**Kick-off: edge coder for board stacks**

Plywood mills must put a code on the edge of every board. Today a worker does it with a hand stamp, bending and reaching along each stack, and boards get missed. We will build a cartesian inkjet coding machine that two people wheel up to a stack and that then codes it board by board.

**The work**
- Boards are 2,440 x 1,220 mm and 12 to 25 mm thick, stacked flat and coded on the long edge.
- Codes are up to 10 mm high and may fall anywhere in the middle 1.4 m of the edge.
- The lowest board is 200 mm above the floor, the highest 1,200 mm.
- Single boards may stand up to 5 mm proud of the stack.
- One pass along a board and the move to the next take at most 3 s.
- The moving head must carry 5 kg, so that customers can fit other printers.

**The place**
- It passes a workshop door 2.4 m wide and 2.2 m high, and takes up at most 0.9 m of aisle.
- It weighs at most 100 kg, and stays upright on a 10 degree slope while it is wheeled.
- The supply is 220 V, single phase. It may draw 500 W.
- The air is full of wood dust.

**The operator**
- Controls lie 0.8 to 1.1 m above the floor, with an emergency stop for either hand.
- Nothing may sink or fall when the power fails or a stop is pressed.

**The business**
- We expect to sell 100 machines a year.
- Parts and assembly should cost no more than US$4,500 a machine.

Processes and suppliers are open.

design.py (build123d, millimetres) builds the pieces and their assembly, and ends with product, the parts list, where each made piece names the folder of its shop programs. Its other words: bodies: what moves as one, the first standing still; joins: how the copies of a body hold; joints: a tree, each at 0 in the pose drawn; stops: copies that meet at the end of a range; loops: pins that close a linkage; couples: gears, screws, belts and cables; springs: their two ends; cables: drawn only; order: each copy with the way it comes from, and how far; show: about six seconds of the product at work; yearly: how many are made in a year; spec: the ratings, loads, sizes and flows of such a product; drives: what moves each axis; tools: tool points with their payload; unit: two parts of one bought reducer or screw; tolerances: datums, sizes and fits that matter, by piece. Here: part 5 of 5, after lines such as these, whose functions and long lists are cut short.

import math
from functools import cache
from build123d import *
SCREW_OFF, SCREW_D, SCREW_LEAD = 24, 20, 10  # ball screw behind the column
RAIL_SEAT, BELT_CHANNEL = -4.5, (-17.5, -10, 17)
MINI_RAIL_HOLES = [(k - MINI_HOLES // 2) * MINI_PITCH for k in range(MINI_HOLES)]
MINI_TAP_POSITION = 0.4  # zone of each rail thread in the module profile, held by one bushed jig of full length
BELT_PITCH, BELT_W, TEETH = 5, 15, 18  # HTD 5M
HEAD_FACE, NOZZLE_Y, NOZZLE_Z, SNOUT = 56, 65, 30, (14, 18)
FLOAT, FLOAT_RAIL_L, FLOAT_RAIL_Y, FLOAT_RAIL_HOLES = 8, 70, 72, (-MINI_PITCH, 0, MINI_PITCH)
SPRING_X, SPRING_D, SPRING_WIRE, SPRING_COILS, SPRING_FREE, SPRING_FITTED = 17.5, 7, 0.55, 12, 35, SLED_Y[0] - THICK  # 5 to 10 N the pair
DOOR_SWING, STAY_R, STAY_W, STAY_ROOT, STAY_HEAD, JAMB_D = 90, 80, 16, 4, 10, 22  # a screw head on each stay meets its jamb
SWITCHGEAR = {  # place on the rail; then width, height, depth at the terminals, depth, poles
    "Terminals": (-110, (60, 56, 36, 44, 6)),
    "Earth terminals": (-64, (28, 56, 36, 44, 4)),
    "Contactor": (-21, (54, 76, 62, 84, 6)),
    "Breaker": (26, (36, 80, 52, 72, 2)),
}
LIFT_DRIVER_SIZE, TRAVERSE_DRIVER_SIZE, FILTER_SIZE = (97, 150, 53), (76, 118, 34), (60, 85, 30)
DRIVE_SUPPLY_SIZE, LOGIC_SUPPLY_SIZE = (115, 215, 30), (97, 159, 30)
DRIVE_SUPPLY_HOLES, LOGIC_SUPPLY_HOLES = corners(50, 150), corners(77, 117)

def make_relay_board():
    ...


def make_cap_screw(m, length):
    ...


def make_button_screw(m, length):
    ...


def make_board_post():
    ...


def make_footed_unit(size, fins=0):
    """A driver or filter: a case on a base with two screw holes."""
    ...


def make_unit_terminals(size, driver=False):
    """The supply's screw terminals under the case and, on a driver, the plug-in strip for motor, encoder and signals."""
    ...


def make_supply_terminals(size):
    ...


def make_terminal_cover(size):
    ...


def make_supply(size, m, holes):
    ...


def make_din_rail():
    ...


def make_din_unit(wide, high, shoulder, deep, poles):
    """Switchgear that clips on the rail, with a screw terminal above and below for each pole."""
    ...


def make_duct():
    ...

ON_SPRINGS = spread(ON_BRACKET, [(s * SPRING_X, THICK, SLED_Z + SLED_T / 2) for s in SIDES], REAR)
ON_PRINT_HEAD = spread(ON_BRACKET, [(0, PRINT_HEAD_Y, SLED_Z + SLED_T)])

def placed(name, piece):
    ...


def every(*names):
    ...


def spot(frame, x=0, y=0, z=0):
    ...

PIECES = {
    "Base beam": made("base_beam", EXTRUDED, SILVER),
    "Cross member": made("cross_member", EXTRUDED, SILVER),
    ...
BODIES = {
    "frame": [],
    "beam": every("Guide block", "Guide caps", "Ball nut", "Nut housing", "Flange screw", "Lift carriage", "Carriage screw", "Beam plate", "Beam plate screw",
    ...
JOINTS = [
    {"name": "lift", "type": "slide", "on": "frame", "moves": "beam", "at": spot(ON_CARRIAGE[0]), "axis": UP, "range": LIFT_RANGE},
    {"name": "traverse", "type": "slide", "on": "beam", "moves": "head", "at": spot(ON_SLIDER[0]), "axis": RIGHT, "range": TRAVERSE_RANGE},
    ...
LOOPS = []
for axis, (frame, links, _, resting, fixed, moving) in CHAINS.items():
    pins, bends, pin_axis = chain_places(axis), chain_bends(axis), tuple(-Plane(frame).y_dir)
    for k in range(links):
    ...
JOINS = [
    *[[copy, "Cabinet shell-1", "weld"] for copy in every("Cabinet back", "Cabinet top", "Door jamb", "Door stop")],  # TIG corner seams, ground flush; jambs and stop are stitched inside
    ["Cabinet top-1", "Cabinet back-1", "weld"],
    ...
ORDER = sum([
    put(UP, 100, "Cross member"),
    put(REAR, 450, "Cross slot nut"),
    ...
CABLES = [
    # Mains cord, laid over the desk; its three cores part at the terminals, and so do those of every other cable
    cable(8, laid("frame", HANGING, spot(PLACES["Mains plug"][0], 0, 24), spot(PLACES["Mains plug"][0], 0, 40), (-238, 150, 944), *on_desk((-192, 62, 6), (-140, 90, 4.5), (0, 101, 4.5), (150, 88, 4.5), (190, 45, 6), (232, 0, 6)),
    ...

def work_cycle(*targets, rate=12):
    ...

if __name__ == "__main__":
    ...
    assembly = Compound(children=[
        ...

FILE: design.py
        *placed("Lift driver terminals", make_unit_terminals(LIFT_DRIVER_SIZE, True)),  # Lift driver terminals
        *placed("Traverse driver", make_footed_unit(TRAVERSE_DRIVER_SIZE, 6)),  # Traverse driver
        *placed("Traverse driver terminals", make_unit_terminals(TRAVERSE_DRIVER_SIZE, True)),  # Traverse driver terminals
        *placed("Mains filter", make_footed_unit(FILTER_SIZE)),  # Mains filter
        *placed("Filter terminals", make_unit_terminals(FILTER_SIZE)),  # Filter terminals
        *placed("Unit screw", make_button_screw(4, 8)),  # Unit screw

        *placed("Drive supply", make_supply(DRIVE_SUPPLY_SIZE, 4, DRIVE_SUPPLY_HOLES)),  # Drive supply
        *placed("Drive supply terminals", make_supply_terminals(DRIVE_SUPPLY_SIZE)),  # Drive supply terminals
        *placed("Drive supply cover", make_terminal_cover(DRIVE_SUPPLY_SIZE)),  # Drive supply cover
        *placed("Logic supply", make_supply(LOGIC_SUPPLY_SIZE, 3, LOGIC_SUPPLY_HOLES)),  # Logic supply
        *placed("Logic supply terminals", make_supply_terminals(LOGIC_SUPPLY_SIZE)),  # Logic supply terminals
        *placed("Logic supply cover", make_terminal_cover(LOGIC_SUPPLY_SIZE)),  # Logic supply cover
        *placed("Drive supply screw", make_button_screw(4, 6)),  # Drive supply screw
        *placed("Logic supply screw", make_button_screw(3, 4)),  # Logic supply screw
        *placed("DIN rail", make_din_rail()),  # DIN rail
        *placed("Breaker", make_din_unit(*SWITCHGEAR["Breaker"][1])),  # Breaker
        *placed("Contactor", make_din_unit(*SWITCHGEAR["Contactor"][1])),  # Contactor
        *placed("Terminals", make_din_unit(*SWITCHGEAR["Terminals"][1])),  # Terminals
        *placed("Earth terminals", make_din_unit(*SWITCHGEAR["Earth terminals"][1])),  # Earth terminals
        *placed("Duct", make_duct()),  # Duct
        *placed("Board post", make_board_post()),  # Board post
        *placed("Relay board", make_relay_board()),  # Relay board
        *placed("Board screw", make_cap_screw(3, 6)),  # Board screw
    ])

product = {
    "name": "Cartesian inkjet coding machine",
    "yearly": 100,
    "pieces": PIECES,
    "bodies": BODIES,
    "joins": JOINS,
    "joints": JOINTS,
    "loops": LOOPS,
    "couples": [  # screw and shaft drive their axes; the ratios are written from the axes' side
        {"follows": "lift screw", "drive": "lift", "ratio": -360 / SCREW_LEAD, "between": ["Ball screw-1", "Ball nut-1"], "unit": True},
        {"follows": "drive shaft", "drive": "traverse", "ratio": -360 / (TEETH * BELT_PITCH), "between": ["Drive pulley-1", "Slider-1"], "belt": "Belt-1"},
        {"follows": "idler", "drive": "drive shaft", "between": ["Idler pulley-1", "Drive pulley-1"], "belt": "Belt-1"},
    ],
    "stops": [{"joint": "door", "at": 0, "between": ["Door-1", "Door stop-1"]}, {"joint": "door", "at": DOOR_SWING, "between": ["Stay screw-1", "Door jamb-1"]},
              *[{"joint": "float", "at": end, "between": ["Head sled-1", "Bracket rib-1"]} for end in (0, FLOAT)]],
    "springs": [{"copy": copy, "from": ["head", spot(place)], "to": ["nozzle", spot(place, z=SPRING_FITTED)]} for copy, place in zip(every("Float spring"), ON_SPRINGS)],
    "drives": [
        {"joint": "lift", "by": ["Lift motor-1", "Lift rotor-1"], "rated": 1200, "peak": 2500, "speed": 100, "brake": True},  # 2.2 and 4.5 N m, lead 10, 90%
        {"joint": "traverse", "by": ["Traverse motor-1", "Traverse rotor-1"], "rated": 45, "peak": 125, "speed": 1000},  # 0.65 and 1.9 N m, 90 mm a turn
    ],
    "tools": [{"on": "Print head-1", "at": spot(ON_PRINT_HEAD[0], 0, NOZZLE_Y, NOZZLE_Z), "payload_kg": 5}],
    "cables": CABLES,
    "order": ORDER,
    "tolerances": {"Module profile": {"features": [{"at": (x, RAIL_SEAT - 1, 0), "d": 3, "position": MINI_TAP_POSITION} for x in MINI_RAIL_HOLES[::2]]}},
    "show": work_cycle((0, 1400, 1.75), (150, 1400, 1.75), (150, 0, 1.75), (0, 0, 1.75)),
    "spec": {"grams": 91000, "volts": 220, "watts": 500},
}
